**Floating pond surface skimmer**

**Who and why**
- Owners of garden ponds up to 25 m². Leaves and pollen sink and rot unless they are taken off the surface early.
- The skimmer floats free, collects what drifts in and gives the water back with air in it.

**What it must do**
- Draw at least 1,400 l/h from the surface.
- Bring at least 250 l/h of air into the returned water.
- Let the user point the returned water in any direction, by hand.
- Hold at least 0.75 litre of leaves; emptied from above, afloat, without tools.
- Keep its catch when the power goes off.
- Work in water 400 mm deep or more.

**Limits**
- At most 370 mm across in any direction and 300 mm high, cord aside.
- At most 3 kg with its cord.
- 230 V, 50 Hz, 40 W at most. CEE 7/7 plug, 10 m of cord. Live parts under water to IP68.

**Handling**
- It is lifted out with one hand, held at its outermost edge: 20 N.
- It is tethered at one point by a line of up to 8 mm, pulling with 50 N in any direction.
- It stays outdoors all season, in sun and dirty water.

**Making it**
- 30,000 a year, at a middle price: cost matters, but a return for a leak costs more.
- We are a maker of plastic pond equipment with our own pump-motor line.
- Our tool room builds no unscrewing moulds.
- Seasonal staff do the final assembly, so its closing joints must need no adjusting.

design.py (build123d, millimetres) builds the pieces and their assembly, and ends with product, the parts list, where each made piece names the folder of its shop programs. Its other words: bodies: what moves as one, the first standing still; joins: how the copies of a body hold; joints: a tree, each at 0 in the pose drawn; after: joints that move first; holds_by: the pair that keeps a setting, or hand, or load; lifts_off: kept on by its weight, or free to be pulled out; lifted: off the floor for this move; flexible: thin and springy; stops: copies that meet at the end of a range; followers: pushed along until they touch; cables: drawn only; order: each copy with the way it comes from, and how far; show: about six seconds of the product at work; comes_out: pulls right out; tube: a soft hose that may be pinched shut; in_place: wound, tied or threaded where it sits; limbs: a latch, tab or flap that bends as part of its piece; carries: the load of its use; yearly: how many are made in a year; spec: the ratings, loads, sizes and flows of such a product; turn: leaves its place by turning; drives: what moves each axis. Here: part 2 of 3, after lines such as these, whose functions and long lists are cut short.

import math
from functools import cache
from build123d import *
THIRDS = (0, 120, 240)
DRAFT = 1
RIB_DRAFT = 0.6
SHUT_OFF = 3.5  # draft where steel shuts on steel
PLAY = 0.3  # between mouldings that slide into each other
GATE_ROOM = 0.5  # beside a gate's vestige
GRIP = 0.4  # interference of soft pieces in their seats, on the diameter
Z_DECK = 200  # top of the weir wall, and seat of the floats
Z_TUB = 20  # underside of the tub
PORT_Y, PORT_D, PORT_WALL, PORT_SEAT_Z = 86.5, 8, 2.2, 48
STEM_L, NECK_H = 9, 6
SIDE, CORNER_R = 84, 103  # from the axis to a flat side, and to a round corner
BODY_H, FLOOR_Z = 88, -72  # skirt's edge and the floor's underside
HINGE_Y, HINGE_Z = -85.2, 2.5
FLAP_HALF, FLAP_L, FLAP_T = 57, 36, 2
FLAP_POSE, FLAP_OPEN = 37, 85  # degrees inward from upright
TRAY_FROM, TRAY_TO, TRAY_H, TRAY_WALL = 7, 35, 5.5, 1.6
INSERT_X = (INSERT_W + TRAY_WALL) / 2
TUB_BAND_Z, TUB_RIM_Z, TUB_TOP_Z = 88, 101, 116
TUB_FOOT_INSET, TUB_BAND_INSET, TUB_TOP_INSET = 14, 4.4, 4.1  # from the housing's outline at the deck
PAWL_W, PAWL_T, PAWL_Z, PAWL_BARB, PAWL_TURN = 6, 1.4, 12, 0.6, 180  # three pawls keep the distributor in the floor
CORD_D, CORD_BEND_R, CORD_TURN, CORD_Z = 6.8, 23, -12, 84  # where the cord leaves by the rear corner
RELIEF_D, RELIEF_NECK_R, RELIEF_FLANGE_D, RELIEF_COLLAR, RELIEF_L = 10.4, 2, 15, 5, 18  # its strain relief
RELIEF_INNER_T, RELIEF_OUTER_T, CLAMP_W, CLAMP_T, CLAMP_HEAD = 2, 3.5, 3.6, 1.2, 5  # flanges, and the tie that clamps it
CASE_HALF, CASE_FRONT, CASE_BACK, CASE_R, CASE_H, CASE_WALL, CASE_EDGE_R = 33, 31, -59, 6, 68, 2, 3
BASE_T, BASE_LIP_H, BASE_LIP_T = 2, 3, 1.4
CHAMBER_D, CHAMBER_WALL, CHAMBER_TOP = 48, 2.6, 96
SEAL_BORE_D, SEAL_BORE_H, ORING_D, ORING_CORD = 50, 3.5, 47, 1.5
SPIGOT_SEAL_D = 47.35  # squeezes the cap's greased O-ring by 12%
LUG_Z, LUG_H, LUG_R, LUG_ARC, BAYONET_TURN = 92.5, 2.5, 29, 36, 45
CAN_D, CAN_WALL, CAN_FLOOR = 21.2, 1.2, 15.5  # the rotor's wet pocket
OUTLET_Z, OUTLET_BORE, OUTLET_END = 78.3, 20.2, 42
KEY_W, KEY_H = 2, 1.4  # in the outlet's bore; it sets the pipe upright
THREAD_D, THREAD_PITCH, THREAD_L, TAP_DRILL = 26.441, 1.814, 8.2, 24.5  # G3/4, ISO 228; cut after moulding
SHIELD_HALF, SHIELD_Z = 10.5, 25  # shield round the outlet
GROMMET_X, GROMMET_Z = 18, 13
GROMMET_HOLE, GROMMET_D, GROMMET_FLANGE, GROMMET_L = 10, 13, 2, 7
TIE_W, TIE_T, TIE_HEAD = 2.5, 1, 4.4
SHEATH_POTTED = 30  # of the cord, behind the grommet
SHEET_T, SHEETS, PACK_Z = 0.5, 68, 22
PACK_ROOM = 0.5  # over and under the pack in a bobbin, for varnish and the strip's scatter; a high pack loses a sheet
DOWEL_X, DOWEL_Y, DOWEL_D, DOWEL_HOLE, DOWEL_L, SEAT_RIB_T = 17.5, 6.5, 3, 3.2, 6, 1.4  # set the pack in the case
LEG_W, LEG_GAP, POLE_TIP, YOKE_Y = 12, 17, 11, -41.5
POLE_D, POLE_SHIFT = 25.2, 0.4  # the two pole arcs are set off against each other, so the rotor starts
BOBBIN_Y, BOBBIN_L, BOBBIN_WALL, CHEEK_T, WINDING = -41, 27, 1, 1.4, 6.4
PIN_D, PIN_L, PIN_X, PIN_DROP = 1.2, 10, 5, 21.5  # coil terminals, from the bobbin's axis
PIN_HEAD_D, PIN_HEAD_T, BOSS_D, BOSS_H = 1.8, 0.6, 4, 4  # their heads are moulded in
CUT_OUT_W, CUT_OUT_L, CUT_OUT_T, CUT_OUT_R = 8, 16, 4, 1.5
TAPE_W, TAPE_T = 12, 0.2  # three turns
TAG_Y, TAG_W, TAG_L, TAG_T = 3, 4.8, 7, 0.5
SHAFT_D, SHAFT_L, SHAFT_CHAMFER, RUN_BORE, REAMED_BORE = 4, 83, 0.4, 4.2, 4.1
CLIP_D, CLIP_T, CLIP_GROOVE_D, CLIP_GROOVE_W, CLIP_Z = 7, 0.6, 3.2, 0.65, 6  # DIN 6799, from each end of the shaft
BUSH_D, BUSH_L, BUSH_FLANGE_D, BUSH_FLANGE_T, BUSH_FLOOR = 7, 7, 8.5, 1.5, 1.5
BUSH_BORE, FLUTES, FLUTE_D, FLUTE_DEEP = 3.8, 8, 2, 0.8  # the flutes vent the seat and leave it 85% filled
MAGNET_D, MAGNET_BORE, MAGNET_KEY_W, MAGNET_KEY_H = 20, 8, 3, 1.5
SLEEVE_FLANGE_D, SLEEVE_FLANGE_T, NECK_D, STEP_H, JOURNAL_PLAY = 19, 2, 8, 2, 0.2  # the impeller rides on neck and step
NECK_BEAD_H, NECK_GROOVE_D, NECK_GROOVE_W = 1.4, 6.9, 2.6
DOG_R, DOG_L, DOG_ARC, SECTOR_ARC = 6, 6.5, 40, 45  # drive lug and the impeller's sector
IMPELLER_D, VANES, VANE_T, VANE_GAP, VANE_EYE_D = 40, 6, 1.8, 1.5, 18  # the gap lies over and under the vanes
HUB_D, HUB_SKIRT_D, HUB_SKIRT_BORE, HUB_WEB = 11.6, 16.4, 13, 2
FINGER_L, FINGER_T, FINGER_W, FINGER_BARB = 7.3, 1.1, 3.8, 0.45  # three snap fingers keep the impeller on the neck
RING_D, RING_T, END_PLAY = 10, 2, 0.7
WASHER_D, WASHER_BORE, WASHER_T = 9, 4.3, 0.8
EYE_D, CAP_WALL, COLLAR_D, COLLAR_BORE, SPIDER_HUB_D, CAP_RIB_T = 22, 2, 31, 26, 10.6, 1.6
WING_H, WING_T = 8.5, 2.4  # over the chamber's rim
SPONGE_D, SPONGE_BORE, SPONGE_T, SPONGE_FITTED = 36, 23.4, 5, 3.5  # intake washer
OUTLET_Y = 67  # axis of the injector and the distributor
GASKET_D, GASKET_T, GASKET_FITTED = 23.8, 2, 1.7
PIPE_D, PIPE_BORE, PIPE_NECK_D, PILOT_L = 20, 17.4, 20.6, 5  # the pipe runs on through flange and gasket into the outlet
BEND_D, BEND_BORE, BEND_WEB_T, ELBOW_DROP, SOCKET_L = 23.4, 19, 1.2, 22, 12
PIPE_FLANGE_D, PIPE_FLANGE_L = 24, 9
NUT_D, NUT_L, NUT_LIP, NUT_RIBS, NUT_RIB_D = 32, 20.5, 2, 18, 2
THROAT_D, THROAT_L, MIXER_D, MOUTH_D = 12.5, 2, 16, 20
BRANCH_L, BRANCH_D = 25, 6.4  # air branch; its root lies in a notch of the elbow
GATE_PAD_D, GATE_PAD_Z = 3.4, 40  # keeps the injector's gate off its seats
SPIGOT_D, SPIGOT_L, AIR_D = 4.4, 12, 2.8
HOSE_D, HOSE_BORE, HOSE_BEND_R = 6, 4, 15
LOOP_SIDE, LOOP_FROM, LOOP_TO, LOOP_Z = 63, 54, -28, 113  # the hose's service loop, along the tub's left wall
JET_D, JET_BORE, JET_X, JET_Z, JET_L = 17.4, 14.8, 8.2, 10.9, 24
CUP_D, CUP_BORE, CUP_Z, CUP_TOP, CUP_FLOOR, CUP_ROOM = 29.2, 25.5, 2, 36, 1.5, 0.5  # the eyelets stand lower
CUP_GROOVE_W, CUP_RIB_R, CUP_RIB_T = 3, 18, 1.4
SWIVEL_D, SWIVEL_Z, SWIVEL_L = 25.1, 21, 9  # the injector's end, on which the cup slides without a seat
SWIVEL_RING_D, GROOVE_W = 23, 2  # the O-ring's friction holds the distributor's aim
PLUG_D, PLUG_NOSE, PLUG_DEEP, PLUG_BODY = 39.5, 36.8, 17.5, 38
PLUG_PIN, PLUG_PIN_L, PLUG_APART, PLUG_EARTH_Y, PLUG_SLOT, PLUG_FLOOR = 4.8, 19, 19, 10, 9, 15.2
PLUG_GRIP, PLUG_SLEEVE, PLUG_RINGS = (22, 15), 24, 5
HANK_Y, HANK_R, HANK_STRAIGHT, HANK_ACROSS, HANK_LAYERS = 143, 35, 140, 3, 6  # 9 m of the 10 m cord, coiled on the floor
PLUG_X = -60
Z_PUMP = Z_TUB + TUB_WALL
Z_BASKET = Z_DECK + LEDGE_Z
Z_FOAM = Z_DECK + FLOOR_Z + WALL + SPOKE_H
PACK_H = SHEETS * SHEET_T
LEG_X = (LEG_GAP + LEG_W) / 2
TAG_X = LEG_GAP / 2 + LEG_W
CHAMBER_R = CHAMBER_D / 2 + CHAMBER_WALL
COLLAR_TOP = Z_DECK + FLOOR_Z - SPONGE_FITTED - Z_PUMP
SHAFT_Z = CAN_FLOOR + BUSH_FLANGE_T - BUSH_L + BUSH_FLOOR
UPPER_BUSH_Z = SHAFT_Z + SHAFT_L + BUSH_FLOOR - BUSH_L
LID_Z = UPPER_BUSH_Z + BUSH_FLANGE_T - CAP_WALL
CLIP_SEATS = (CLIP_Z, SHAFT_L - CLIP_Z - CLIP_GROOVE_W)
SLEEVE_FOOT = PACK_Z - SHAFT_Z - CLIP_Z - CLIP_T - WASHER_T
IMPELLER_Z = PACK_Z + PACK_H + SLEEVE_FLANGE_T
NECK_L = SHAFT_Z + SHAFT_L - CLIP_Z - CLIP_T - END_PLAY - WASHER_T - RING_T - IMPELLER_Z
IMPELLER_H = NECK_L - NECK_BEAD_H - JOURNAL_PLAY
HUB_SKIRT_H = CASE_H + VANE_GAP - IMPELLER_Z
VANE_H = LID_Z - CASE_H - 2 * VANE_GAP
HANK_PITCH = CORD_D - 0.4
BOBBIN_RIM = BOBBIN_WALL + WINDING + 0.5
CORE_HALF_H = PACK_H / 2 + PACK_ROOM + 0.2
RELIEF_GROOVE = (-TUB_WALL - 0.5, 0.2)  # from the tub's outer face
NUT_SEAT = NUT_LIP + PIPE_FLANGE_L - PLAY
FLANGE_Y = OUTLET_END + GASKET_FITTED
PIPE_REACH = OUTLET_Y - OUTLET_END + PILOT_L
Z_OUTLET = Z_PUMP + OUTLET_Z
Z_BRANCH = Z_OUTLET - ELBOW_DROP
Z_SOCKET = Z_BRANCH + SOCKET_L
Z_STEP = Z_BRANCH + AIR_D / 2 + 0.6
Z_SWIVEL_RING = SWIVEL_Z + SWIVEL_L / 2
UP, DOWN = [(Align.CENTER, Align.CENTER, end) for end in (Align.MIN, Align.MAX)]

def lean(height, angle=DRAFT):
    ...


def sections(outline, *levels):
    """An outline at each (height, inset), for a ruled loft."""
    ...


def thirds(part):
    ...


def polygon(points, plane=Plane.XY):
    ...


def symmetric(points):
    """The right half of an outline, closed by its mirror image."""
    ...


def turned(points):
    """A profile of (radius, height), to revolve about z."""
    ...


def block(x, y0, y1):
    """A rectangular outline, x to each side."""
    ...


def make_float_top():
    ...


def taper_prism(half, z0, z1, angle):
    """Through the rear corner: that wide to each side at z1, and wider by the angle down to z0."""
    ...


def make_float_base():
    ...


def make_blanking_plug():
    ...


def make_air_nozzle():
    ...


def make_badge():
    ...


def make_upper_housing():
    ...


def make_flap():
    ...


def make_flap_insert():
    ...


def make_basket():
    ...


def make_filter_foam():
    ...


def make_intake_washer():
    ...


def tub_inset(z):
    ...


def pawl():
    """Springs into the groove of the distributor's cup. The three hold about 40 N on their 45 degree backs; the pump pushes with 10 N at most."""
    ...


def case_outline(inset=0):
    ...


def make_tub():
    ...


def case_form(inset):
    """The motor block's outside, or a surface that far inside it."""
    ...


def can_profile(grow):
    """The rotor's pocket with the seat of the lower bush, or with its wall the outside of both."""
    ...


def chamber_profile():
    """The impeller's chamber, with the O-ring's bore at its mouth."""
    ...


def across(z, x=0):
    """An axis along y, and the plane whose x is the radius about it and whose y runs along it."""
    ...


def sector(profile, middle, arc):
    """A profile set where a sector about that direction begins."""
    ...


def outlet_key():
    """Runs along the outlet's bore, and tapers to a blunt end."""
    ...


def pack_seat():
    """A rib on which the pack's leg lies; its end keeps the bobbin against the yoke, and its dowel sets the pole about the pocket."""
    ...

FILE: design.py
@cache
def make_motor_case():
    axis, plane = across(OUTLET_Z)
    front = Plane.XZ.offset(-CASE_FRONT)
    with BuildPart() as case:
        add(case_form(0))
        # outlet duct, whose end carries the G3/4 thread, over a raised shield
        root = CHAMBER_D / 2 - 8
        revolve(polygon([(0, root), (THREAD_D / 2 + 0.2, root), (THREAD_D / 2, CASE_FRONT), (THREAD_D / 2, OUTLET_END - 1), (THREAD_D / 2 - 1, OUTLET_END), (0, OUTLET_END)], plane), axis)
        with BuildSketch(front):
            with BuildLine():
                shield = Spline((SHIELD_HALF, CASE_H - CASE_EDGE_R), (0, SHIELD_Z), (-SHIELD_HALF, CASE_H - CASE_EDGE_R))
                Line(shield @ 0, shield @ 1)
            make_face()
        extrude(amount=CASE_WALL)
        add(case_form(CASE_WALL), mode=Mode.SUBTRACT)
        revolve(turned([*can_profile(CAN_WALL), (CHAMBER_R + lean(CHAMBER_TOP - CASE_H, RIB_DRAFT), CASE_H), (CHAMBER_R, CHAMBER_TOP), (0, CHAMBER_TOP)]))
        for middle in (0, 180):  # bayonet lugs
            revolve(sector([(CHAMBER_R - 1, LUG_Z), (LUG_R, LUG_Z), (LUG_R, LUG_Z + LUG_H), (CHAMBER_R - 1, LUG_Z + LUG_H)], middle, LUG_ARC), revolution_arc=LUG_ARC)
        revolve(turned([*can_profile(0), *chamber_profile(), (0, CHAMBER_TOP)]), mode=Mode.SUBTRACT)
        bore = OUTLET_BORE / 2
        revolve(polygon([(0, 0), (bore - lean(OUTLET_END - PILOT_L, RIB_DRAFT), 0), (bore + 0.05, OUTLET_END - 0.3), (bore + 0.3, OUTLET_END), (0, OUTLET_END)], plane), axis, mode=Mode.SUBTRACT)
        add(outlet_key())
        # seats on which the pack lies while it is potted
        with Locations((-DOWEL_X, 0), (DOWEL_X, 0)):
            add(pack_seat())
        with BuildSketch(Plane.XY.offset(CASE_H - CASE_WALL)):
            with Locations((0, YOKE_Y - LEG_W / 2)):
                Rectangle(LEG_GAP + LEG_W, SEAT_RIB_T)
        extrude(amount=PACK_Z + PACK_H + CASE_WALL - CASE_H, taper=RIB_DRAFT)
        with BuildSketch(front):
            with Locations((GROMMET_X, GROMMET_Z)):
                Circle(GROMMET_HOLE / 2)
        extrude(amount=2 * CASE_WALL, mode=Mode.SUBTRACT)
    return case.part


@cache
def make_motor_base():
    inset = CASE_WALL + 0.15
    with BuildPart() as base:
        extrude(case_outline(), BASE_T, dir=(0, 0, 1))
        loft(sections(case_outline, (BASE_T, inset), (BASE_T + BASE_LIP_H, inset + 0.2)), ruled=True)
        loft(sections(case_outline, (BASE_T, inset + BASE_LIP_T), (BASE_T + BASE_LIP_H, inset + BASE_LIP_T - 0.1)), ruled=True, mode=Mode.SUBTRACT)
    return base.part


@cache
def lamination_outline():
    half = LEG_GAP / 2 + LEG_W
    with BuildSketch() as outline:
        Polygon(*symmetric([(LEG_GAP / 2, YOKE_Y), (LEG_GAP / 2, POLE_TIP), (half, POLE_TIP), (half, YOKE_Y - LEG_W)])[::-1], align=None)
        fillet(outline.vertices().group_by(Axis.Y)[0], 4)
        for side in (-1, 1):
            with Locations((0, side * POLE_SHIFT)):
                add(Face(Wire([Edge.make_three_point_arc((0, -POLE_D / 2), (side * POLE_D / 2, 0), (0, POLE_D / 2)), Edge.make_line((0, POLE_D / 2), (0, -POLE_D / 2))])), mode=Mode.SUBTRACT)
        fillet([v for v in outline.vertices() if abs(v.X) < LEG_GAP / 2 + 1 or v.Y > 0], 0.4)
        with Locations((-DOWEL_X, DOWEL_Y), (DOWEL_X, DOWEL_Y)):
            Circle(DOWEL_HOLE / 2, mode=Mode.SUBTRACT)
    return outline.face()


def make_lamination():
    with BuildPart() as lamination:
        extrude(lamination_outline(), SHEET_T, dir=(0, 0, 1))
    return lamination.part


def core_outline(grow, crown=0.2):
    """Round one leg of the pack; the short sides are crowned, so that the mould's jaws come off."""
    x, y = LEG_W / 2 + PLAY + grow, CORE_HALF_H + grow
    with BuildSketch() as outline:
        Polygon((x, -y), (x, y), (0, y + crown), (-x, y), (-x, -y), (0, -y - crown), align=None)
        fillet([v for v in outline.vertices() if abs(v.X) > 1], grow)
    return outline.face()


def make_bobbin():
    """Along z, from the cheek that lies against the yoke."""
    reach = LEG_W / 2 + PLAY + BOBBIN_RIM
    cheek = symmetric([(reach, 0), (reach, CHEEK_T - lean(reach, RIB_DRAFT))])
    cheek.insert(2, (0, CHEEK_T))
    window = block(LEG_W / 2 + 0.1, -PACK_H / 2 - PACK_ROOM, PACK_H / 2 + PACK_ROOM)
    with BuildPart() as bobbin:
        extrude(polygon(cheek, Plane.XZ), PACK_H, both=True)
        mirror(about=Plane.XY.offset(BOBBIN_L / 2))
        loft(sections(lambda inset: core_outline(BOBBIN_RIM - inset), (0, 0.1), (CHEEK_T - 0.3, 0), (BOBBIN_L - CHEEK_T + 0.3, 0), (BOBBIN_L, 0.1)), ruled=True, mode=Mode.INTERSECT)
        extrude(core_outline(BOBBIN_WALL), BOBBIN_L, dir=(0, 0, 1))
        loft(sections(window, (0, -lean(BOBBIN_L, RIB_DRAFT)), (BOBBIN_L, 0)), ruled=True, mode=Mode.SUBTRACT)
        with Locations((-PIN_X, PIN_DROP), (PIN_X, PIN_DROP)):
            Cone(BOSS_D / 2 - lean(BOSS_H), BOSS_D / 2, BOSS_H, align=DOWN)
            add(make_terminal_pin(), mode=Mode.SUBTRACT)
    return bobbin.part


def make_coil():
    """1,350 turns of 0.265 mm enamelled copper wire, 51 ohms. Both are wound alike, from the bobbin's right pin (start) to its left (finish)."""
    with BuildPart() as coil:
        with BuildSketch(Plane.XY.offset(CHEEK_T)):
            add(core_outline(BOBBIN_WALL + WINDING, 0))
            add(core_outline(BOBBIN_WALL), mode=Mode.SUBTRACT)
        extrude(amount=BOBBIN_L - 2 * CHEEK_T)
    return coil.part


def wound_bobbin():
    """The room that a bobbin takes, with its coil and pins."""
    with BuildPart() as room:
        extrude(core_outline(BOBBIN_WALL + WINDING, 0), BOBBIN_L, dir=(0, 0, 1))
        for z in (0, BOBBIN_L - CHEEK_T):
            extrude(core_outline(BOBBIN_RIM).moved(Location((0, 0, z))), CHEEK_T, dir=(0, 0, 1))
        with Locations((-PIN_X, PIN_DROP), (PIN_X, PIN_DROP)):
            Cylinder(BOSS_D / 2, BOSS_H, align=DOWN)
            Cylinder(PIN_D / 2, PIN_L, align=DOWN)
    return room.part


def make_terminal_pin():
    with BuildPart() as pin:
        Cylinder(PIN_D / 2, PIN_L, align=DOWN)
        Cylinder(PIN_HEAD_D / 2, PIN_HEAD_T, align=DOWN)
    return pin.part


def make_cut_out():
    with BuildPart() as cut_out:
        with BuildSketch(Plane.XZ):
            RectangleRounded(CUT_OUT_W, CUT_OUT_T, CUT_OUT_R, align=(Align.CENTER, Align.MAX))
        extrude(amount=CUT_OUT_L / 2, both=True)
    return cut_out.part


def taped(grow):
    """The room inside the tape, or with its thickness the tape's outside, in the bobbin's frame."""
    coil = BOBBIN_WALL + WINDING
    corners = [((side * (LEG_W / 2 + PLAY), end * CORE_HALF_H), coil) for side in (-1, 1) for end in (-1, 1)]
    corners += [((side * (CUT_OUT_W / 2 - CUT_OUT_R), CORE_HALF_H + coil + CUT_OUT_T - CUT_OUT_R), CUT_OUT_R) for side in (-1, 1)]
    with BuildPart() as room:
        with BuildSketch(Plane.XY.offset((BOBBIN_L - TAPE_W) / 2)):
            for centre, r in corners:
                with Locations(centre):
                    Circle(r + grow, mode=Mode.ADD)
            make_hull()
        extrude(amount=TAPE_W)
    return room.part


def make_tape():
    """Wound tight round the right coil, it presses the cut-out onto the winding."""
    with BuildPart() as tape:
        add(taped(TAPE_T))
        add(taped(0), mode=Mode.SUBTRACT)
    return tape.part


def make_earth_tag():
    """Lies up the pack's flank, since the varnish parts each sheet from the next."""
    with BuildPart() as tag:
        with Locations((TAG_T / 2, 0, -TAG_L)):
            Box(TAG_T, TAG_W, TAG_L + PACK_H, align=UP)
    return tag.part


def make_grommet():
    """Pushed out through the case's wall from inside; it grips the cord, dams the resin and eases the bend."""
    r, bore, inner = (GROMMET_HOLE + GRIP) / 2, (CORD_D - GRIP) / 2, -CASE_WALL - GROMMET_FLANGE
    with BuildPart() as grommet:
        revolve(turned([(bore + 0.4, inner), (GROMMET_D / 2, inner), (GROMMET_D / 2, -CASE_WALL), (r, -CASE_WALL), (r, 0.5),
                        (bore + 1.2, GROMMET_L), (bore, GROMMET_L), (bore, inner + 0.6)]))
    return grommet.part


def cable_tie(d, width, thickness, head):
    with BuildPart() as tie:
        with BuildSketch():
            Circle(d / 2 + thickness)
            with Locations(((d + head) / 2, 0)):
                Rectangle(head, head)
            Circle(d / 2, mode=Mode.SUBTRACT)
        extrude(amount=-width)
    return tie.part


def make_cord_tie():
    """Drawn tight round the sheath behind the grommet; in the resin it anchors the cord."""
    return cable_tie(CORD_D, TIE_W, TIE_T, TIE_HEAD)


def make_strain_relief():
    """Along the cord, with z = 0 on the tub's outer face. Its square neck lies in the tub's notch, shut in by the skirt,
    and leads the cord's pull and twist into the tub."""
    r, flange, bore = RELIEF_D / 2, RELIEF_FLANGE_D / 2, (CORD_D - GRIP) / 2
    inner, outer = RELIEF_GROOVE
    back, front, end = inner - RELIEF_INNER_T, outer + RELIEF_OUTER_T, inner - RELIEF_INNER_T - RELIEF_COLLAR
    with BuildPart() as relief:
        revolve(turned([(bore + 0.4, end), (r, end), (r, back), (flange, back), (flange, inner), (r, inner), (r, outer), (flange, outer), (flange, front),
                        (r, front), (bore + 1.1, RELIEF_L), (bore, RELIEF_L), (bore, end + 0.6)]))
        with BuildSketch(Plane.XY.offset(inner)):
            RectangleRounded(RELIEF_D, RELIEF_D, RELIEF_NECK_R)
            Circle(bore, mode=Mode.SUBTRACT)
        extrude(amount=outer - inner)
    return relief.part


def make_relief_clamp():
    """Squeezes the relief's collar onto the cord."""
    return cable_tie(RELIEF_D - GRIP, CLAMP_W, CLAMP_T, CLAMP_HEAD)


# Places inside the motor
BOBBIN_PLACES = [Pos(side * LEG_X, BOBBIN_Y, PACK_Z + PACK_H / 2) * Rot(-90, 0, 0) for side in (1, -1)]
PIN_PLACES = [place * Pos(x, PIN_DROP) for place in BOBBIN_PLACES for x in (PIN_X, -PIN_X)]
CUT_OUT_PLACE = Pos(LEG_X, BOBBIN_Y + BOBBIN_L / 2, PACK_Z + PACK_H / 2 - CORE_HALF_H - BOBBIN_WALL - WINDING)
TAG_PLACE = Pos(-TAG_X, TAG_Y, PACK_Z) * Rot(0, 0, 180)
GROMMET_PLACE = Pos(GROMMET_X, CASE_FRONT - lean(GROMMET_Z - BASE_T), GROMMET_Z) * Rot(DRAFT - 90, 0, 0)
TIE_PLACE = GROMMET_PLACE * Pos(0, 0, -CASE_WALL - GROMMET_FLANGE)


def make_resin():
    """Filled epoxy, poured into the upturned case round all live parts."""
    with BuildPart() as resin:
        add(case_form(CASE_WALL))
        add([make_motor_case(), make_motor_base()], mode=Mode.SUBTRACT)
        revolve(turned([*can_profile(CAN_WALL / 2), (0, CASE_H)]), mode=Mode.SUBTRACT)
        extrude(Face(lamination_outline().outer_wire()).moved(Location((0, 0, PACK_Z))), PACK_H, dir=(0, 0, 1), mode=Mode.SUBTRACT)
        add([place * wound_bobbin() for place in BOBBIN_PLACES], mode=Mode.SUBTRACT)
        add(BOBBIN_PLACES[0] * taped(TAPE_T), mode=Mode.SUBTRACT)
        add([CUT_OUT_PLACE * make_cut_out(), TAG_PLACE * make_earth_tag(), GROMMET_PLACE * make_grommet(), TIE_PLACE * make_cord_tie()], mode=Mode.SUBTRACT)
    return resin.part


def make_shaft():
    with BuildPart() as shaft:
        Cylinder(SHAFT_D / 2, SHAFT_L, align=UP)
        chamfer(shaft.edges().filter_by(GeomType.CIRCLE), SHAFT_CHAMFER)
        for z in CLIP_SEATS:
            revolve(turned([(CLIP_GROOVE_D / 2, z), (SHAFT_D, z), (SHAFT_D, z + CLIP_GROOVE_W), (CLIP_GROOVE_D / 2, z + CLIP_GROOVE_W)]), mode=Mode.SUBTRACT)
    return shaft.part


def make_clip():
    """Two of them keep rotor, ring and washers on the shaft as one unit, and set its end play. Open toward -x."""
    with BuildPart() as clip:
        with BuildSketch():
            Circle(CLIP_D / 2)
            Circle(CLIP_GROOVE_D / 2, mode=Mode.SUBTRACT)
            Rectangle(CLIP_D, 0.85 * CLIP_GROOVE_D, align=(Align.MAX, Align.CENTER), mode=Mode.SUBTRACT)
        extrude(amount=CLIP_T)
    return clip.part


def make_end_bush():
    """Its flange's face lies on z = 0; the shaft comes from above."""
    r, bore = (BUSH_D + GRIP) / 2, BUSH_BORE / 2
    with BuildPart() as bush:
        revolve(turned([(0, -BUSH_L), (r - 0.4, -BUSH_L), (r, 0.6 - BUSH_L), (r, -BUSH_FLANGE_T), (BUSH_FLANGE_D / 2, -BUSH_FLANGE_T), (BUSH_FLANGE_D / 2, 0),
                        (bore + 0.4, 0), (bore, -0.6), (bore, BUSH_FLOOR - BUSH_L), (0, BUSH_FLOOR - BUSH_L)]))
        with BuildSketch(Plane.XY.offset(-BUSH_L)):
            with PolarLocations(r - FLUTE_DEEP + FLUTE_D / 2, FLUTES):
                Circle(FLUTE_D / 2)
        extrude(amount=BUSH_L - BUSH_FLANGE_T, mode=Mode.SUBTRACT)
    return bush.part


@cache
def make_magnet():
    """Two-pole ferrite, magnetised across; a slot in its end keys it to the sleeve."""
    with BuildPart() as magnet:
        Cylinder(MAGNET_D / 2, PACK_H, align=UP)
        Cylinder(MAGNET_BORE / 2, PACK_H, align=UP, mode=Mode.SUBTRACT)
        with Locations((0, 0, PACK_H - MAGNET_KEY_H)):
            Box(MAGNET_D - 5, MAGNET_KEY_W, MAGNET_KEY_H, align=UP, mode=Mode.SUBTRACT)
    return magnet.part


def wedge(r0, r1, start, arc, z):
    """A sector of a ring, lying at that height."""
    inner, outer = [[Vector(r, 0, z).rotate(Axis.Z, start + k * arc / 2) for k in range(3)] for r in (r0, r1)]
    return Face(Wire([Edge.make_line(inner[0], outer[0]), Edge.make_three_point_arc(*outer), Edge.make_line(outer[2], inner[2]), Edge.make_three_point_arc(*inner[::-1])]))


def make_rotor_sleeve():
    """Moulded through and over the ends of the magnet, whose lower end lies on z = 0. It alone runs on the shaft, and carries the impeller."""
    r, neck, step, shoulder = SLEEVE_FLANGE_D / 2, NECK_D / 2, (HUB_SKIRT_BORE - JOURNAL_PLAY) / 2, PACK_H + SLEEVE_FLANGE_T
    top, groove = shoulder + NECK_L, NECK_GROOVE_D / 2
    bead = top - NECK_BEAD_H
    with BuildPart() as sleeve:
        revolve(turned([(0, -SLEEVE_FOOT), (BUSH_FLANGE_D / 2 - 0.1, -SLEEVE_FOOT), (BUSH_FLANGE_D / 2, -SLEEVE_FLANGE_T), (r - 0.1, -SLEEVE_FLANGE_T),
                        (r, 0), (r, PACK_H), (r - 0.1, shoulder), (step, shoulder), (step, shoulder + STEP_H - 0.3), (step - 0.3, shoulder + STEP_H),
                        (neck, shoulder + STEP_H), (neck, bead - NECK_GROOVE_W), (groove, bead - NECK_GROOVE_W + 1), (groove, bead), (neck, bead),
                        (neck, top - 0.8), (neck - 0.5, top), (0, top)]))
        extrude(wedge(neck - 1, DOG_R, -DOG_ARC / 2, DOG_ARC, shoulder + STEP_H), DOG_L, taper=RIB_DRAFT)  # drive lug
        add(make_magnet(), mode=Mode.SUBTRACT)
        with Locations((0, 0, -SLEEVE_FOOT)):
            Cylinder(REAMED_BORE / 2, top + SLEEVE_FOOT, align=UP, mode=Mode.SUBTRACT)
    return sleeve.part


def hub_bore():
    """The impeller's seat on the neck, up to the barbs of its fingers."""
    r, barb, room = (NECK_D + JOURNAL_PLAY) / 2, NECK_D / 2 - FINGER_BARB, HUB_SKIRT_H - HUB_WEB
    return [(r + 0.5, room), (r + 0.1, room + 0.5), (r, IMPELLER_H - FINGER_L), (r - 0.05, IMPELLER_H - 1.9), (barb, IMPELLER_H - 0.6), (barb, IMPELLER_H)]


def vane():
    """Cut back in the eye, and as high as the chamber under the lid, less a gap over and under it."""
    low, top, hub = HUB_SKIRT_H, HUB_SKIRT_H + VANE_H, HUB_D / 2 - 0.5
    outline = [(hub, low), (IMPELLER_D / 2, low), (IMPELLER_D / 2 - lean(VANE_H, RIB_DRAFT), top), (VANE_EYE_D / 2, top), (hub, IMPELLER_H - FINGER_L - 2)]
    with BuildPart() as blade:
        extrude(polygon(outline, Plane.YZ), VANE_T, both=True)
        add(taper_prism(VANE_T / 2 - lean(VANE_H, RIB_DRAFT), low, top, RIB_DRAFT), mode=Mode.INTERSECT)
    return blade.part


def finger_prism():
    return taper_prism(FINGER_W / 2, IMPELLER_H - FINGER_L, IMPELLER_H, SHUT_OFF)


def snap_finger():
    root, back = IMPELLER_H - FINGER_L, (NECK_D + JOURNAL_PLAY) / 2 + FINGER_T
    with BuildPart() as finger:
        revolve(turned([*hub_bore()[2:], (back - lean(FINGER_L, RIB_DRAFT), IMPELLER_H), (back, root)]))
        add(finger_prism(), mode=Mode.INTERSECT)
    return finger.part


def make_impeller():
    """Straight vanes, since the motor starts either way. The drive lug lies against the sector between the hub's two seats
    on the rotor, so that its force stays inside the turning unit and none of it reaches the shaft."""
    room, r, root, bore = HUB_SKIRT_H - HUB_WEB, HUB_SKIRT_D / 2, IMPELLER_H - FINGER_L, HUB_SKIRT_BORE / 2
    with BuildPart() as impeller:
        revolve(turned([(bore + 0.3, 0), (r - lean(HUB_SKIRT_H, RIB_DRAFT), 0), (r, HUB_SKIRT_H), (HUB_D / 2 + lean(root - HUB_SKIRT_H), HUB_SKIRT_H),
                        (HUB_D / 2, root), *hub_bore()[2::-1], (bore - lean(room - STEP_H), room), (bore, STEP_H), (bore, 0.4)]))
        low = STEP_H + PLAY
        extrude(wedge(NECK_D / 2 + 0.6, r - 1, DOG_ARC / 2, SECTOR_ARC, low), room - low, taper=-RIB_DRAFT)
        with PolarLocations(0, VANES, start_angle=-90):
            add(vane())
        add(thirds(snap_finger()))
    return impeller.part


def make_thrust_ring():
    with BuildPart() as ring:
        Cylinder(RING_D / 2, RING_T, align=UP)
        Cylinder(RUN_BORE / 2, RING_T, align=UP, mode=Mode.SUBTRACT)
        chamfer(ring.edges().filter_by(GeomType.CIRCLE).group_by(Axis.Z)[-1], 0.3)
    return ring.part

def make_thrust_washer():
    with BuildPart() as washer:
        Cylinder(WASHER_D / 2, WASHER_T, align=UP)
        Cylinder(WASHER_BORE / 2, WASHER_T, align=UP, mode=Mode.SUBTRACT)
    return washer.part


def make_o_ring(bore):
    with BuildPart() as ring:
        Torus((bore + ORING_CORD) / 2, ORING_CORD / 2)
    return ring.part


def make_pump_cap():
    """Its flange lies on z = 0, the chamber's rim. It locks clockwise under two lugs, is turned by its wings and pulled by its ears."""
    lid, top, catch = LID_Z - CHAMBER_TOP, COLLAR_TOP - CHAMBER_TOP, LUG_Z - PLAY - CHAMBER_TOP
    spigot, ear, hub = SPIGOT_SEAL_D / 2, LUG_R + PLAY, UPPER_BUSH_Z + BUSH_FLANGE_T - CHAMBER_TOP
    hub_top, low, span = hub + BUSH_L - BUSH_FLANGE_T, catch - CAP_WALL, LUG_ARC + 12
    with BuildPart() as cap:
        revolve(turned([(EYE_D / 2 + 0.4, lid), (spigot - 0.4, lid), (spigot - 0.03, catch), (spigot + 0.03, 0), (CHAMBER_R + PLAY, 0), (CHAMBER_R + PLAY, CAP_WALL),
                        (spigot - CAP_WALL + 0.2, CAP_WALL), (spigot - CAP_WALL, lid + CAP_WALL), (COLLAR_D / 2 + 0.2, lid + CAP_WALL), (COLLAR_D / 2, top),
                        (COLLAR_BORE / 2 + 0.2, top), (COLLAR_BORE / 2, hub + 1.5), (EYE_D / 2, hub)]))
        for middle in (0, 180):
            # an ear hangs outside each lug; its lip is formed through the window above it
            loft([wedge(CHAMBER_R, ear + CAP_WALL, middle - span / 2 - 0.3, span + 0.6, low),
                  wedge(CHAMBER_R, ear + CAP_WALL - 0.15, middle - span / 2, span, CAP_WALL)], ruled=True)
            revolve(sector([(CHAMBER_R + PLAY, catch), (ear, catch), (ear + 0.1, CAP_WALL), (CHAMBER_R + PLAY, CAP_WALL)], middle - 0.5, LUG_ARC + 1), revolution_arc=LUG_ARC + 1, mode=Mode.SUBTRACT)
            revolve(sector([(CHAMBER_R + PLAY, low), (ear, low), (ear, 0), (CHAMBER_R + PLAY, 0)], middle - LUG_ARC / 2 - 4, 8), revolution_arc=8, mode=Mode.SUBTRACT)
        revolve(turned([(CHAMBER_R - 1, low), (CHAMBER_R + PLAY + lean(low, SHUT_OFF), low), (CHAMBER_R + PLAY, 0), (CHAMBER_R - 1, 0)]), mode=Mode.SUBTRACT)
        # a wing stands on the closed end of each ear
        reach, start = ear + CAP_WALL - 0.6, SPONGE_D / 2 + 1
        with BuildSketch(Plane.XY.offset(CAP_WALL)):
            with PolarLocations((start + reach) / 2, 2, start_angle=(LUG_ARC + span) / 4):
                RectangleRounded(reach - start, WING_T, 1)
        extrude(amount=WING_H - CAP_WALL, taper=DRAFT)
        with BuildSketch(Plane.XY.offset(lid + CAP_WALL)):
            with PolarLocations((start + spigot) / 2 - 0.5, 2, start_angle=(LUG_ARC + span) / 4):
                Rectangle(spigot - start, WING_T + 0.4)
        extrude(amount=-lid, taper=DRAFT)
        # ribs, and the spider that holds the upper bush
        with BuildSketch(Plane.XY.offset(lid + CAP_WALL)):
            with PolarLocations((COLLAR_D / 2 + spigot - CAP_WALL) / 2, 2, start_angle=90 + (LUG_ARC + span) / 4):
                Rectangle(spigot - COLLAR_D / 2, CAP_RIB_T)
        extrude(amount=-lid, taper=DRAFT)
        with BuildSketch(Plane.XY.offset(hub)):
            with PolarLocations((SPIDER_HUB_D + COLLAR_BORE) / 4, 3, start_angle=90):
                Rectangle((COLLAR_BORE - SPIDER_HUB_D) / 2 + 2, CAP_RIB_T)
        extrude(amount=hub_top - hub, taper=DRAFT)
        revolve(turned([(BUSH_D / 2 + 0.1, hub), (SPIDER_HUB_D / 2, hub), (SPIDER_HUB_D / 2 - 0.15, hub_top + 0.5), (SPIDER_HUB_D / 2 - 1.2, hub_top + 1.5),
                        (0, hub_top + 1.5), (0, hub_top), (BUSH_D / 2, hub_top)]))
    return cap.part


def make_gasket():
    with BuildPart() as gasket:
        with BuildSketch():
            Circle(GASKET_D / 2)
            Circle(PIPE_D / 2, mode=Mode.SUBTRACT)
        extrude(amount=GASKET_T)
    return gasket.part


def bend_bore():
    """The down leg's bore, from its dome to the injector's socket."""
    r, socket, step = BEND_BORE / 2, PIPE_D / 2 + 0.05, SOCKET_L - ELBOW_DROP
    with BuildPart() as bore:
        with BuildSketch(Plane.XZ):
            with BuildLine():
                RadiusArc((0, r - 0.1), (r - 0.1, 0), r - 0.1)
                Polyline((r - 0.1, 0), (r, step), (socket, step), (socket + 0.12, 0.5 - ELBOW_DROP), (socket + 0.5, -ELBOW_DROP), (0, -ELBOW_DROP), (0, r - 0.1))
            make_face()
        revolve()
    return bore.part


def bend_web():
    """Halves the bend in its own plane. The water leaves the chamber askew, and would else swirl in the injector and draw no air."""
    low, top = SOCKET_L - ELBOW_DROP + PLAY, BEND_BORE / 2
    with BuildPart() as web:
        loft(sections(block(BEND_WEB_T / 2, -BEND_BORE, BEND_BORE), (low, 0), (top, -lean(top - low, RIB_DRAFT))), ruled=True)
        add(bend_bore(), mode=Mode.INTERSECT)
    return web.part


def pipe_bore():
    r = PIPE_BORE / 2
    return Solid.revolve(polygon([(0, 0), (r - lean(PIPE_REACH, RIB_DRAFT) / 2, 0), (r + lean(PIPE_REACH, RIB_DRAFT) / 2, 1.5 - PIPE_REACH), (r + 0.5, -PIPE_REACH), (0, -PIPE_REACH)]), 360, Axis.Y)


def branch_notch():
    """Takes the root of the injector's branch, and so sets its direction."""
    return Solid.make_cylinder(BRANCH_D / 2 + 0.1, BEND_D, Plane((0, 0, -ELBOW_DROP), z_dir=(-1, 0, 0)))


def make_elbow():
    """About the point where its two axes meet. Its pilot stands in the pump's outlet and takes the bending; a slot in it takes the key."""
    r, pipe, neck, shoulder = BEND_D / 2, PIPE_D / 2, PIPE_NECK_D / 2, FLANGE_Y + PIPE_FLANGE_L - OUTLET_Y
    with BuildPart() as elbow:
        with BuildSketch(Plane.XZ):
            with BuildLine():
                RadiusArc((0, r), (r, 0), r)
                Polyline((r, 0), (r, -ELBOW_DROP), (0, -ELBOW_DROP), (0, r))
            make_face()
        revolve()
        revolve(polygon([(0, 0), (neck, 0), (neck, shoulder), (pipe, shoulder), (pipe, 0.6 - PIPE_REACH), (pipe - 0.3, -PIPE_REACH), (0, -PIPE_REACH)]), Axis.Y)
        add([bend_bore(), pipe_bore(), branch_notch()], mode=Mode.SUBTRACT)
        add(bend_web())
        with Locations((pipe, -PIPE_REACH, 0)):
            Box(2 * (pipe - PIPE_BORE / 2) + 2, 2 * (PILOT_L - 0.3), KEY_W + PLAY, mode=Mode.SUBTRACT)
    return elbow.part


def make_pipe_flange():
    """Cemented on the pipe against its shoulder, behind the nut; its face, on z = 0, bears on the gasket."""
    r, socket = PIPE_FLANGE_D / 2, PIPE_D / 2 + 0.03
    with BuildPart() as flange:
        revolve(turned([(socket + 0.1, 0), (r, 0), (r - lean(PIPE_FLANGE_L, RIB_DRAFT), PIPE_FLANGE_L), (socket, PIPE_FLANGE_L)]))
        split(bisect_by=Plane((r - GATE_ROOM, 0, 0), z_dir=(-1, 0, -lean(1, RIB_DRAFT))))  # flat for the gate
    return flange.part


def make_union_nut():
    """Its lip's outer face lies on z = 0, and its G3/4 thread opens upward."""
    lip, seat = PIPE_NECK_D / 2 + 0.15, TAP_DRILL / 2
    with BuildPart() as nut:
        with BuildSketch(Plane.XY.offset(NUT_L)):
            Circle(NUT_D / 2)
            with PolarLocations(NUT_D / 2, NUT_RIBS):
                Circle(NUT_RIB_D / 2)
        extrude(amount=-NUT_L, taper=RIB_DRAFT)
        revolve(turned([(0, 0), (lip + 0.4, 0), (lip, 0.6), (lip, NUT_LIP), (seat - 0.1, NUT_LIP), (seat, NUT_SEAT), (THREAD_D / 2, NUT_SEAT),
                        (THREAD_D / 2, NUT_L - 0.6), (THREAD_D / 2 + 0.7, NUT_L), (0, NUT_L)]), mode=Mode.SUBTRACT)
    return nut.part


def injector_bore():
    """Diffuser, the step behind which the jet draws air, throat and nozzle cone."""
    return [(MOUTH_D / 2, SWIVEL_Z), (MIXER_D / 2, Z_STEP), (THROAT_D / 2, Z_STEP), (THROAT_D / 2 + 0.05, Z_STEP + THROAT_L), (BEND_BORE / 2 - 0.5, Z_SOCKET)]


BRANCH = Plane((0, 0, Z_BRANCH), x_dir=(1, 0, 0), z_dir=(0, 1, 0))
INJECTOR = Pos(0, OUTLET_Y, 0) * Rot(0, 0, 90)


def make_injector():
    """On the outlet's axis, at the product's heights; its upper end is cemented into the elbow."""
    r, end, land = PIPE_D / 2, SWIVEL_D / 2, SWIVEL_Z + SWIVEL_L
    groove = [(x, Z_SWIVEL_RING + side * (GROOVE_W / 2 + lean(x - SWIVEL_RING_D / 2, SHUT_OFF))) for x, side in ((end, -1), (SWIVEL_RING_D / 2, -1), (SWIVEL_RING_D / 2, 1), (end, 1))]
    axis, shoulder = Axis(BRANCH.origin, BRANCH.z_dir), BRANCH_L - SPIGOT_L
    with BuildPart() as injector:
        revolve(turned([(0, SWIVEL_Z), (end - 0.6, SWIVEL_Z), (end, SWIVEL_Z + 1.2), *groove, (end, land), (end - 1, land + 1),
                        (r, Z_BRANCH - BRANCH_D), (r, Z_SOCKET - 0.6), (r - 0.3, Z_SOCKET), (0, Z_SOCKET)]))
        revolve(BRANCH * turned([(0, 0), (BRANCH_D / 2, 0), (BRANCH_D / 2, shoulder), (SPIGOT_D / 2, shoulder), (SPIGOT_D / 2 - 0.15, BRANCH_L - 4),
                                 (SPIGOT_D / 2 + 0.2, BRANCH_L - 4), (HOSE_BORE / 2, BRANCH_L), (0, BRANCH_L)]), axis)
        with BuildSketch(Plane.XZ):
            with Locations((0, GATE_PAD_Z)):
                Circle(GATE_PAD_D / 2)
        extrude(amount=end)
        revolve(turned([(0, SWIVEL_Z), *injector_bore(), (0, Z_SOCKET)]), mode=Mode.SUBTRACT)
        revolve(BRANCH * turned([(0, 0), (AIR_D / 2 - lean(BRANCH_L, RIB_DRAFT), 0), (AIR_D / 2, BRANCH_L), (0, BRANCH_L)]), axis, mode=Mode.SUBTRACT)
    return injector.part


def make_air_hose():
    """From the injector's branch up through the rear pocket and float, at the product's heights. It rises all the way.
    Its loop beside the motor pays out 160, so that the open tub stands beside the housing and fingers reach the branch."""
    def by_wall(along, z):
        return Vector(along, LOOP_SIDE, z).rotate(Axis.Z, 60)
    start = Vector(SPIGOT_L - BRANCH_L - 0.5, OUTLET_Y, Z_BRANCH)
    knee = Vector((OUTLET_Y / 2 - LOOP_SIDE) / math.sin(math.radians(60)), OUTLET_Y, Z_BRANCH)
    with BuildPart() as hose:
        with BuildLine():
            FilletPolyline(start, knee, by_wall(LOOP_TO, Z_BRANCH + 1), by_wall(LOOP_TO, LOOP_Z - 2), by_wall(LOOP_FROM, LOOP_Z - 1), (0, PORT_Y, LOOP_Z),
                           (0, PORT_Y, Z_DECK + PORT_SEAT_Z - STEM_L - 0.5), radius=HOSE_BEND_R)
        with BuildSketch(Plane(start, z_dir=knee - start)):
            Circle(HOSE_D / 2)
            Circle(HOSE_BORE / 2, mode=Mode.SUBTRACT)
        sweep()
    return hose.part


def cup_bore():
    r, floor = CUP_BORE / 2, CUP_Z + CUP_FLOOR
    return [(0, floor), (r - 1.2, floor), (r - lean(Z_SWIVEL_RING - floor - 1, RIB_DRAFT), floor + 1),
            (r + lean(CUP_TOP - 2 - Z_SWIVEL_RING, RIB_DRAFT), CUP_TOP - 2), (r + 0.6, CUP_TOP)]


def jet_bores():
    return [Solid.make_cone(JET_BORE / 2 - lean(JET_L, RIB_DRAFT), JET_BORE / 2, JET_L, Plane((x, 0, JET_Z), z_dir=(0, 1, 0))) for x in (-JET_X, JET_X)]


def make_distributor():
    """A cup round the injector's end, with two jets that point along +y. It turns in the tub's floor and hangs on the pawls there;
    a knock from below goes through the jets and three ribs into that floor, and not into the pipe."""
    r, cup, jets, catch = JET_D / 2, CUP_D / 2, [across(JET_Z, x) for x in (-JET_X, JET_X)], Z_TUB + PAWL_Z
    deep = PAWL_BARB + 0.1
    groove = [(cup, catch - CUP_GROOVE_W), (cup - deep, catch - deep - 0.6), (cup - deep, catch - deep), (cup, catch)]
    with BuildPart() as distributor:
        revolve(turned([(0, CUP_Z), (cup - 1.2, CUP_Z), (cup - 0.1, CUP_Z + 1), (cup + 0.1, JET_Z), (cup, Z_TUB), *groove, (cup, CUP_TOP - 2.5), (cup - 0.6, CUP_TOP), (0, CUP_TOP)]))
        for axis, plane in jets:
            revolve(polygon([(0, -1.6), (r - 1.2, -1.6), (r, -0.4), (r, JET_L), (0, JET_L)], plane), axis)
        for turn in (120, 180, 240):
            add(loft([block(CUP_RIB_T / 2, cup - 1, reach)(inset).moved(Location((0, 0, z))).rotate(Axis.Z, turn)
                      for z, reach, inset in ((JET_Z, CUP_RIB_R, -0.1), (JET_Z + r, CUP_RIB_R, 0))], ruled=True, mode=Mode.PRIVATE))
        add(jet_bores(), mode=Mode.SUBTRACT)
        revolve(turned([*cup_bore(), (0, CUP_TOP)]), mode=Mode.SUBTRACT)
    return distributor.part


def make_cord_hank():
    pitch = HANK_PITCH
    with BuildSketch() as turn:
        SlotCenterToCenter(HANK_STRAIGHT, 2 * HANK_R)
    with BuildPart() as hank:
        with BuildSketch(Plane.YZ):
            with Locations((HANK_R, (CORD_D + (HANK_LAYERS - 1) * pitch) / 2)):
                Rectangle((HANK_ACROSS - 1) * pitch, (HANK_LAYERS - 1) * pitch)
                with GridLocations(pitch, pitch, HANK_ACROSS, HANK_LAYERS):
                    Circle(CORD_D / 2)
        sweep(path=turn.wire())
    return hank.part


def make_mains_plug():
    with BuildPart() as plug:
        with BuildSketch():
            Circle(PLUG_NOSE / 2)
            with Locations((-PLUG_NOSE / 2, 0), (PLUG_NOSE / 2, 0)):
                Rectangle(5, 5.4, mode=Mode.SUBTRACT)  # grooves for the socket's guide ribs
            with Locations((0, PLUG_FLOOR + 10), (0, -PLUG_FLOOR - 10)):
                Rectangle(PLUG_SLOT, 20, mode=Mode.SUBTRACT)  # channels for its earth clips
        extrude(amount=PLUG_DEEP)
        with Locations((0, PLUG_EARTH_Y, 8)):
            Cylinder(2.6, 16, mode=Mode.SUBTRACT)  # takes a French socket's earth pin
        with Locations((0, 0, PLUG_DEEP + 2)):
            Cylinder(PLUG_D / 2, 4)
        with BuildSketch(Plane.XY.offset(PLUG_DEEP + 4)):
            Circle(PLUG_D / 2)
        with BuildSketch(Plane.XY.offset(PLUG_BODY)):
            RectangleRounded(*PLUG_GRIP, 6)
        loft()
        with Locations((0, 0, PLUG_BODY + PLUG_SLEEVE / 2)):
            Cylinder(CORD_D / 2 + 1, PLUG_SLEEVE)
        for k in range(PLUG_RINGS):
            with Locations((0, 0, PLUG_BODY + (k + 0.5) * PLUG_SLEEVE / PLUG_RINGS)):
                Cylinder(CORD_D / 2 + 3 - 0.3 * k, 0.6 * PLUG_SLEEVE / PLUG_RINGS)
    return plug.part


def make_plug_contacts():
    with BuildPart() as contacts:
        with Locations((-PLUG_APART / 2, 0, -PLUG_PIN_L / 2), (PLUG_APART / 2, 0, -PLUG_PIN_L / 2)):
            Cylinder(PLUG_PIN / 2, PLUG_PIN_L)
        fillet(contacts.edges().group_by(Axis.Z)[0], PLUG_PIN * 0.35)
        with Locations([(0, side * (PLUG_FLOOR + 0.4), PLUG_DEEP / 2 + 0.5) for side in (-1, 1)]):
            Box(5, 0.8, PLUG_DEEP - 1)  # earth strips
    return contacts.part


DECK = Pos(0, 0, Z_DECK)
PUMP = Pos(0, 0, Z_PUMP)
HINGE = (0, HINGE_Y, Z_DECK + HINGE_Z)
FLAP = Pos(HINGE) * Rot(-FLAP_POSE, 0, 0)
FLOATS = [DECK * Rot(0, 0, angle) for angle in THIRDS]
PORT = Pos(0, PORT_Y, PORT_SEAT_Z)
ALONG_Y = Rot(-90, 0, 0)
TUB_LEAN = math.degrees(math.atan((TUB_FOOT_INSET - TUB_BAND_INSET) / TUB_BAND_Z))
RELIEF = Rot(0, 0, CORD_TURN) * Pos(0, CORNER_R - tub_inset(CORD_Z), Z_TUB + CORD_Z) * Rot(-90 - TUB_LEAN, 0, 0)
PLUG = Pos(PLUG_X, HANK_Y, PLUG_D / 2) * Rot(0, 90, 0)

if __name__ == "__main__":
    float_top, float_base, blanking_plug, insert = make_float_top(), make_float_base(), make_blanking_plug(), make_flap_insert()
    lamination, bobbin, coil, pin, bush = make_lamination(), make_bobbin(), make_coil(), make_terminal_pin(), make_end_bush()
    washer, clip = make_thrust_washer(), make_clip()
    assembly = Compound(children=[
        DECK * make_upper_housing(),  # Upper housing-1
        Pos(0, 0, Z_TUB) * make_tub(),  # Tub-1
        *[place * float_top for place in FLOATS],  # Float top
        *[place * float_base for place in FLOATS],  # Float base
        FLOATS[0] * PORT * make_air_nozzle(),  # Air nozzle-1
        *[place * PORT * blanking_plug for place in FLOATS[1:]],  # Blanking plug
        FLOATS[0] * make_badge(),  # Badge-1
        FLAP * make_flap(),  # Weir flap-1
        *[FLAP * Pos(x, FLAP_T / 2, (TRAY_FROM + TRAY_TO) / 2) * ALONG_Y * insert for x in (-INSERT_X, INSERT_X)],  # Flap insert
        Pos(0, 0, Z_BASKET) * make_basket(),  # Basket-1
        Pos(0, 0, Z_FOAM) * make_filter_foam(),  # Filter foam-1
        DECK * Pos(0, 0, FLOOR_Z - SPONGE_T) * make_intake_washer(),  # Intake washer-1
        PUMP * make_motor_case(),  # Motor case-1
        PUMP * make_motor_base(),  # Motor base-1
        *[PUMP * Pos(0, 0, PACK_Z + k * SHEET_T) * lamination for k in range(SHEETS)],  # Stator lamination
        *[PUMP * place * bobbin for place in BOBBIN_PLACES],  # Bobbin
        *[PUMP * place * coil for place in BOBBIN_PLACES],  # Stator coil
        *[PUMP * place * pin for place in PIN_PLACES],  # Terminal pin
        PUMP * CUT_OUT_PLACE * make_cut_out(),  # Thermal cut-out-1
        PUMP * BOBBIN_PLACES[0] * make_tape(),  # Cut-out tape-1
        PUMP * TAG_PLACE * make_earth_tag(),  # Earth tag-1
        PUMP * GROMMET_PLACE * make_grommet(),  # Cord grommet-1
        PUMP * TIE_PLACE * make_cord_tie(),  # Cord tie-1
        PUMP * make_resin(),  # Potting resin-1
        RELIEF * make_strain_relief(),  # Strain relief-1
        RELIEF * Pos(0, 0, RELIEF_GROOVE[0] - RELIEF_INNER_T - 0.5) * Rot(0, 0, 90) * make_relief_clamp(),  # Relief clamp-1
        PUMP * Pos(0, 0, CAN_FLOOR + BUSH_FLANGE_T) * bush,  # End bush-1
        PUMP * Pos(0, 0, UPPER_BUSH_Z) * Rot(180, 0, 0) * bush,  # End bush-2
        PUMP * Pos(0, 0, SHAFT_Z) * make_shaft(),  # Shaft-1
        PUMP * Pos(0, 0, PACK_Z) * make_magnet(),  # Rotor magnet-1
        PUMP * Pos(0, 0, PACK_Z) * make_rotor_sleeve(),  # Rotor sleeve-1
        PUMP * Pos(0, 0, IMPELLER_Z) * make_impeller(),  # Impeller-1
        PUMP * Pos(0, 0, IMPELLER_Z + NECK_L) * make_thrust_ring(),  # Thrust ring-1
        PUMP * Pos(0, 0, IMPELLER_Z + NECK_L + RING_T) * washer,  # Thrust washer-1
        PUMP * Pos(0, 0, PACK_Z - SLEEVE_FOOT - WASHER_T) * washer,  # Thrust washer-2
        *[PUMP * Pos(0, 0, SHAFT_Z + z) * clip for z in CLIP_SEATS],  # Shaft clip
        PUMP * Pos(0, 0, CHAMBER_TOP) * make_pump_cap(),  # Pump cap-1
        PUMP * Pos(0, 0, CHAMBER_TOP - SEAL_BORE_H + ORING_CORD) * make_o_ring(ORING_D),  # Cap O-ring-1
        Pos(0, OUTLET_END + (GASKET_FITTED - GASKET_T) / 2, Z_OUTLET) * ALONG_Y * make_gasket(),  # Outlet gasket-1
        Pos(0, OUTLET_Y, Z_OUTLET) * make_elbow(),  # Elbow-1
        Pos(0, FLANGE_Y, Z_OUTLET) * ALONG_Y * make_pipe_flange(),  # Pipe flange-1
        Pos(0, FLANGE_Y + PIPE_FLANGE_L + NUT_LIP, Z_OUTLET) * Rot(90, 0, 0) * make_union_nut(),  # Union nut-1
        INJECTOR * make_injector(),  # Injector-1
        Pos(0, OUTLET_Y, Z_SWIVEL_RING) * make_o_ring(SWIVEL_RING_D),  # Swivel O-ring-1
        Pos(0, 0, 0) * make_air_hose(),  # Air hose-1
        Pos(0, OUTLET_Y, 0) * make_distributor(),  # Distributor-1
        Pos(0, HANK_Y, 0) * make_cord_hank(),  # Cord hank-1
        PLUG * make_mains_plug(),  # Mains plug-1
        PLUG * make_plug_contacts(),  # Plug contacts-1
    ])

BLACK, GLOSS = "#16171a plastic", "#3c4046 plastic"
MAINS_PLUG = "European mains plug CEE 7/7, 10 A, moulded on the cord"
LAMINATIONS = [f"Stator lamination-{k + 1}" for k in range(SHEETS)]
ABOVE, BELOW, REAR, FRONT, RIGHT = [0, 0, 1], [0, 0, -1], [0, 1, 0], [0, -1, 0], [1, 0, 0]
CORD_END = (GROMMET_X, CASE_FRONT - CASE_WALL - GROMMET_FLANGE - SHEATH_POTTED, GROMMET_Z)
RIGHT_START, RIGHT_FINISH, LEFT_START, LEFT_FINISH = [tuple((place * Pos(0, 0, 1 - PIN_L)).position) for place in PIN_PLACES]
CUT_OUT_ENDS = [tuple((CUT_OUT_PLACE * Pos(0, side * CUT_OUT_L / 2, -CUT_OUT_T / 2)).position) for side in (1, -1)]
LINK_Y, LINK_Z = BOBBIN_Y - PIN_L - 2.5, GROMMET_Z + 3  # the link between the coils passes behind the neutral's pin
LEAD_OUT = ((3.2, 5), (4.7, 1), (3.4, -4), (PIN_D / 2, -7))  # a coil's end, round the cheek to its pin
CORD_WAY = list(Plane(RELIEF).z_dir)
HANK_TOP = CORD_D + (HANK_LAYERS - 1) * HANK_PITCH
CORD_IN, CORD_OUT = [list((RELIEF * Pos(0, 0, z)).position) for z in (-RELIEF_COLLAR - 6, RELIEF_L)]


def made(folder, material, finish, **more):
    return {"folder": folder, "material": material, "finish": finish, **more}


def put(copies, way, travel):
    return {"put": [copies] if isinstance(copies, str) else copies, "from": way, "travel": travel}


def pawl_limb(k):
    """A pawl of the tub, which bends outward about its root."""
    place = Pos(0, OUTLET_Y) * Rot(0, 0, PAWL_TURN + THIRDS[k])
    bounds, root = (place * pawl()).bounding_box(), place * Pos(0, CUP_D / 2 + CUP_ROOM + PAWL_T / 2, Z_PUMP)
    return {"name": f"pawl {k + 1}", "of": "Tub-1", "box": [list(bounds.min - Vector(1, 1, -0.5)), list(bounds.max + Vector(1, 1, 1))],
            "at": list(root.position), "axis": list(-Plane(root).x_dir), "range": [0, 6]}


def core(finish, *points, d=2):
    """One wire, through points in the motor."""
    return {"d": d, "finish": finish, "through": [["frame", [x, y, z + Z_PUMP]] for x, y, z in points]}


product = {
    "name": "Floating pond surface skimmer",
    "yearly": 30000,
    "pieces": {
        "Upper housing": made("upper_housing", "ASA", BLACK),
        "Tub": made("tub", "PP", BLACK),
        "Float top": made("float_top", "ASA", GLOSS),
        "Float base": made("float_base", "ASA", GLOSS),
        "Air nozzle": made("air_nozzle", "PP", "#2a56a0 plastic"),
        "Blanking plug": made("blanking_plug", "TPE", BLACK),
        "Badge": {"bought": "self-adhesive domed label 28 x 15, blank", "material": "polyurethane", "finish": "light grey plastic", "grams": 0.4},
        "Weir flap": made("weir_flap", "PP", BLACK),
        "Flap insert": made("flap_insert", "foam", "white foam"),  # foamed polystyrene
        "Basket": made("basket", "ASA", BLACK),  # denser than water
        "Filter foam": made("filter_foam", "foam", "blue foam"),  # open-cell polyurethane
        "Intake washer": made("intake_washer", "foam", "black foam"),  # cellular rubber
        "Motor case": made("motor_case", "ABS V0", BLACK, threads=[
            {"male": True, "d": THREAD_D, "pitch": THREAD_PITCH, "from": [0, OUTLET_END - THREAD_L, OUTLET_Z], "to": [0, OUTLET_END, OUTLET_Z]}]),
        "Motor base": made("motor_base", "ABS V0", BLACK),
        "Stator lamination": made("stator_lamination", "electrical steel M400-50A", "steel"),
        "Bobbin": made("bobbin", "PBT-GF30 V0", "white plastic"),
        "Stator coil": {"bought": "enamelled copper wire 0.265 mm, 1350 turns: stator winding of a 230 V 40 W synchronous motor", "material": "copper", "finish": "copper", "grams": 83},
        "Terminal pin": {"bought": "tinned brass terminal pin 1.2 x 10, headed", "material": "brass", "finish": "tin", "grams": 0.1},
        "Thermal cut-out": {"bought": "bimetal thermal cut-out 17AM, 90 C, 250 V 2 A, sleeved", "material": "steel", "finish": "white plastic", "grams": 2},
        "Cut-out tape": {"bought": "self-adhesive polyester winding tape 12 x 0.06", "material": "PET", "finish": "yellow plastic", "grams": 0.5, "flexible": True},
        "Earth tag": {"bought": "weld-on earth terminal tab 4.8 x 0.5 x 41", "material": "mild steel", "finish": "steel", "grams": 0.8},
        "Cord grommet": made("cord_grommet", "rubber EPDM", "black rubber"),
        "Cord tie": {"bought": "nylon cable tie 2.5 x 100, tail cut off", "material": "PA6", "finish": "white plastic", "grams": 0.1},
        "Strain relief": made("strain_relief", "rubber EPDM", "black rubber"),
        "Relief clamp": {"bought": "nylon cable tie 3.6 x 140, 180 N, tail cut off", "material": "PA6", "finish": BLACK, "grams": 0.3},
        "Potting resin": {"bought": "filled epoxy potting resin, flame-retardant", "material": "epoxy", "finish": "#6b4a22 plastic", "grams": 312},
        "End bush": made("end_bush", "rubber EPDM", "black rubber"),
        "Shaft": made("shaft", "stainless steel 316", "stainless steel"),
        "Shaft clip": {"bought": "DIN6799 3.2", "material": "stainless steel", "finish": "stainless steel"},
        "Rotor magnet": {"bought": "ferrite Y30H-2 rotor magnet 20 x 8 x 34, two poles across", "material": "ferrite", "finish": "dark grey", "grams": 43},
        "Rotor sleeve": made("rotor_sleeve", "acetal (POM)", "white plastic"),
        "Impeller": made("impeller", "acetal (POM)", "white plastic"),
        "Thrust ring": made("thrust_ring", "PPS-GF40", "#8a7a5a plastic"),
        "Thrust washer": {"bought": "ptfe washer M4, 4.3 x 9 x 0.8", "material": "ptfe", "finish": "white plastic", "grams": 0.09},
        "Pump cap": made("pump_cap", "ASA", BLACK),
        "Cap O-ring": {"bought": "ORING 47x1.5", "material": "rubber EPDM"},
        "Outlet gasket": made("outlet_gasket", "rubber EPDM", "black rubber"),
        "Elbow": made("elbow", "ASA", BLACK),
        "Pipe flange": made("pipe_flange", "ASA", BLACK),
        "Union nut": made("union_nut", "PP", BLACK, threads=[
            {"male": False, "d": THREAD_D, "pitch": THREAD_PITCH, "from": [0, 0, NUT_L], "to": [0, 0, NUT_SEAT]}]),
        "Injector": made("injector", "ASA", BLACK),
        "Swivel O-ring": {"bought": "ORING 23x1.5", "material": "rubber EPDM"},
        "Air hose": {"bought": "silicone hose 4 x 6", "material": "silicone", "finish": "#cfd8d8 plastic", "grams": 6, "tube": HOSE_D, "flexible": True},
        "Distributor": made("distributor", "PP", BLACK),
        "Mains plug": {"bought": MAINS_PLUG, "material": "rubber", "finish": "black rubber", "grams": 31},
        "Cord hank": {"bought": "rubber mains cord H05RN-F 3 x 0.75 mm2, 10 m", "material": "rubber", "finish": "black rubber", "grams": 700},
        "Plug contacts": {"bought": MAINS_PLUG, "material": "brass, nickel plated", "finish": "nickel", "grams": 7},
    },
    "bodies": {
        "frame": ["Upper housing-1", "Tub-1"],
        "flap": ["Weir flap-1", "Flap insert-1", "Flap insert-2"],
        "rotor": ["Rotor magnet-1", "Rotor sleeve-1"],
        "impeller": ["Impeller-1"],
        "distributor": ["Distributor-1"],
        "basket": ["Basket-1"],
    },
    "joins": [
        *[[f"Float top-{k}", f"Float base-{k}", "weld"] for k in (1, 2, 3)],  # ultrasonic, on the ridges of lip and tube; each float is then leak-tested
        *[[f"Float base-{k}", "Upper housing-1", "snap"] for k in (1, 2, 3)],
        ["Air nozzle-1", "Float top-1", "press"], ["Blanking plug-1", "Float top-2", "press"], ["Blanking plug-2", "Float top-3", "press"],
        ["Badge-1", "Float top-1", "glue"],
        ["Tub-1", "Upper housing-1", "snap"],
        ["Weir flap-1", "Upper housing-1", "snap"],
        ["Flap insert-1", "Weir flap-1", "press"], ["Flap insert-2", "Weir flap-1", "press"],
        ["Filter foam-1", "Upper housing-1", "rests"],
        ["Intake washer-1", "Upper housing-1", "press"],
        *[[a, b, "glue"] for a, b in zip(LAMINATIONS, LAMINATIONS[1:])],  # self-bonding varnish
        ["Earth tag-1", LAMINATIONS[0], "weld"],  # one laser seam across all the sheets
        *[[f"Stator coil-{k}", f"Bobbin-{k}", "linked"] for k in (1, 2)],
        *[[f"Bobbin-{k // 2 + 1}", f"Terminal pin-{k + 1}", "overmould"] for k in range(4)],
        *[["Potting resin-1", copy, "glue"] for copy in ("Motor case-1", "Motor base-1", LAMINATIONS[0], "Bobbin-1", "Bobbin-2", "Thermal cut-out-1", "Cord grommet-1", "Cord tie-1")],
        ["Cut-out tape-1", "Stator coil-1", "glue"], ["Cut-out tape-1", "Thermal cut-out-1", "glue"],
        ["Relief clamp-1", "Strain relief-1", "tie"],
        ["Shaft clip-1", "Shaft-1", "snap"], ["Shaft clip-2", "Shaft-1", "snap"],
        ["Impeller-1", "Rotor sleeve-1", "snap"],
        ["End bush-1", "Motor case-1", "press"], ["End bush-2", "Pump cap-1", "press"], ["Shaft-1", "End bush-1", "press"], ["Shaft-1", "End bush-2", "press"],
        ["Rotor sleeve-1", "Rotor magnet-1", "overmould"],
        ["Pipe flange-1", "Elbow-1", "glue"], ["Injector-1", "Elbow-1", "glue"],  # solvent cement
        ["Air hose-1", "Injector-1", "press"], ["Air hose-1", "Air nozzle-1", "press"],
    ],
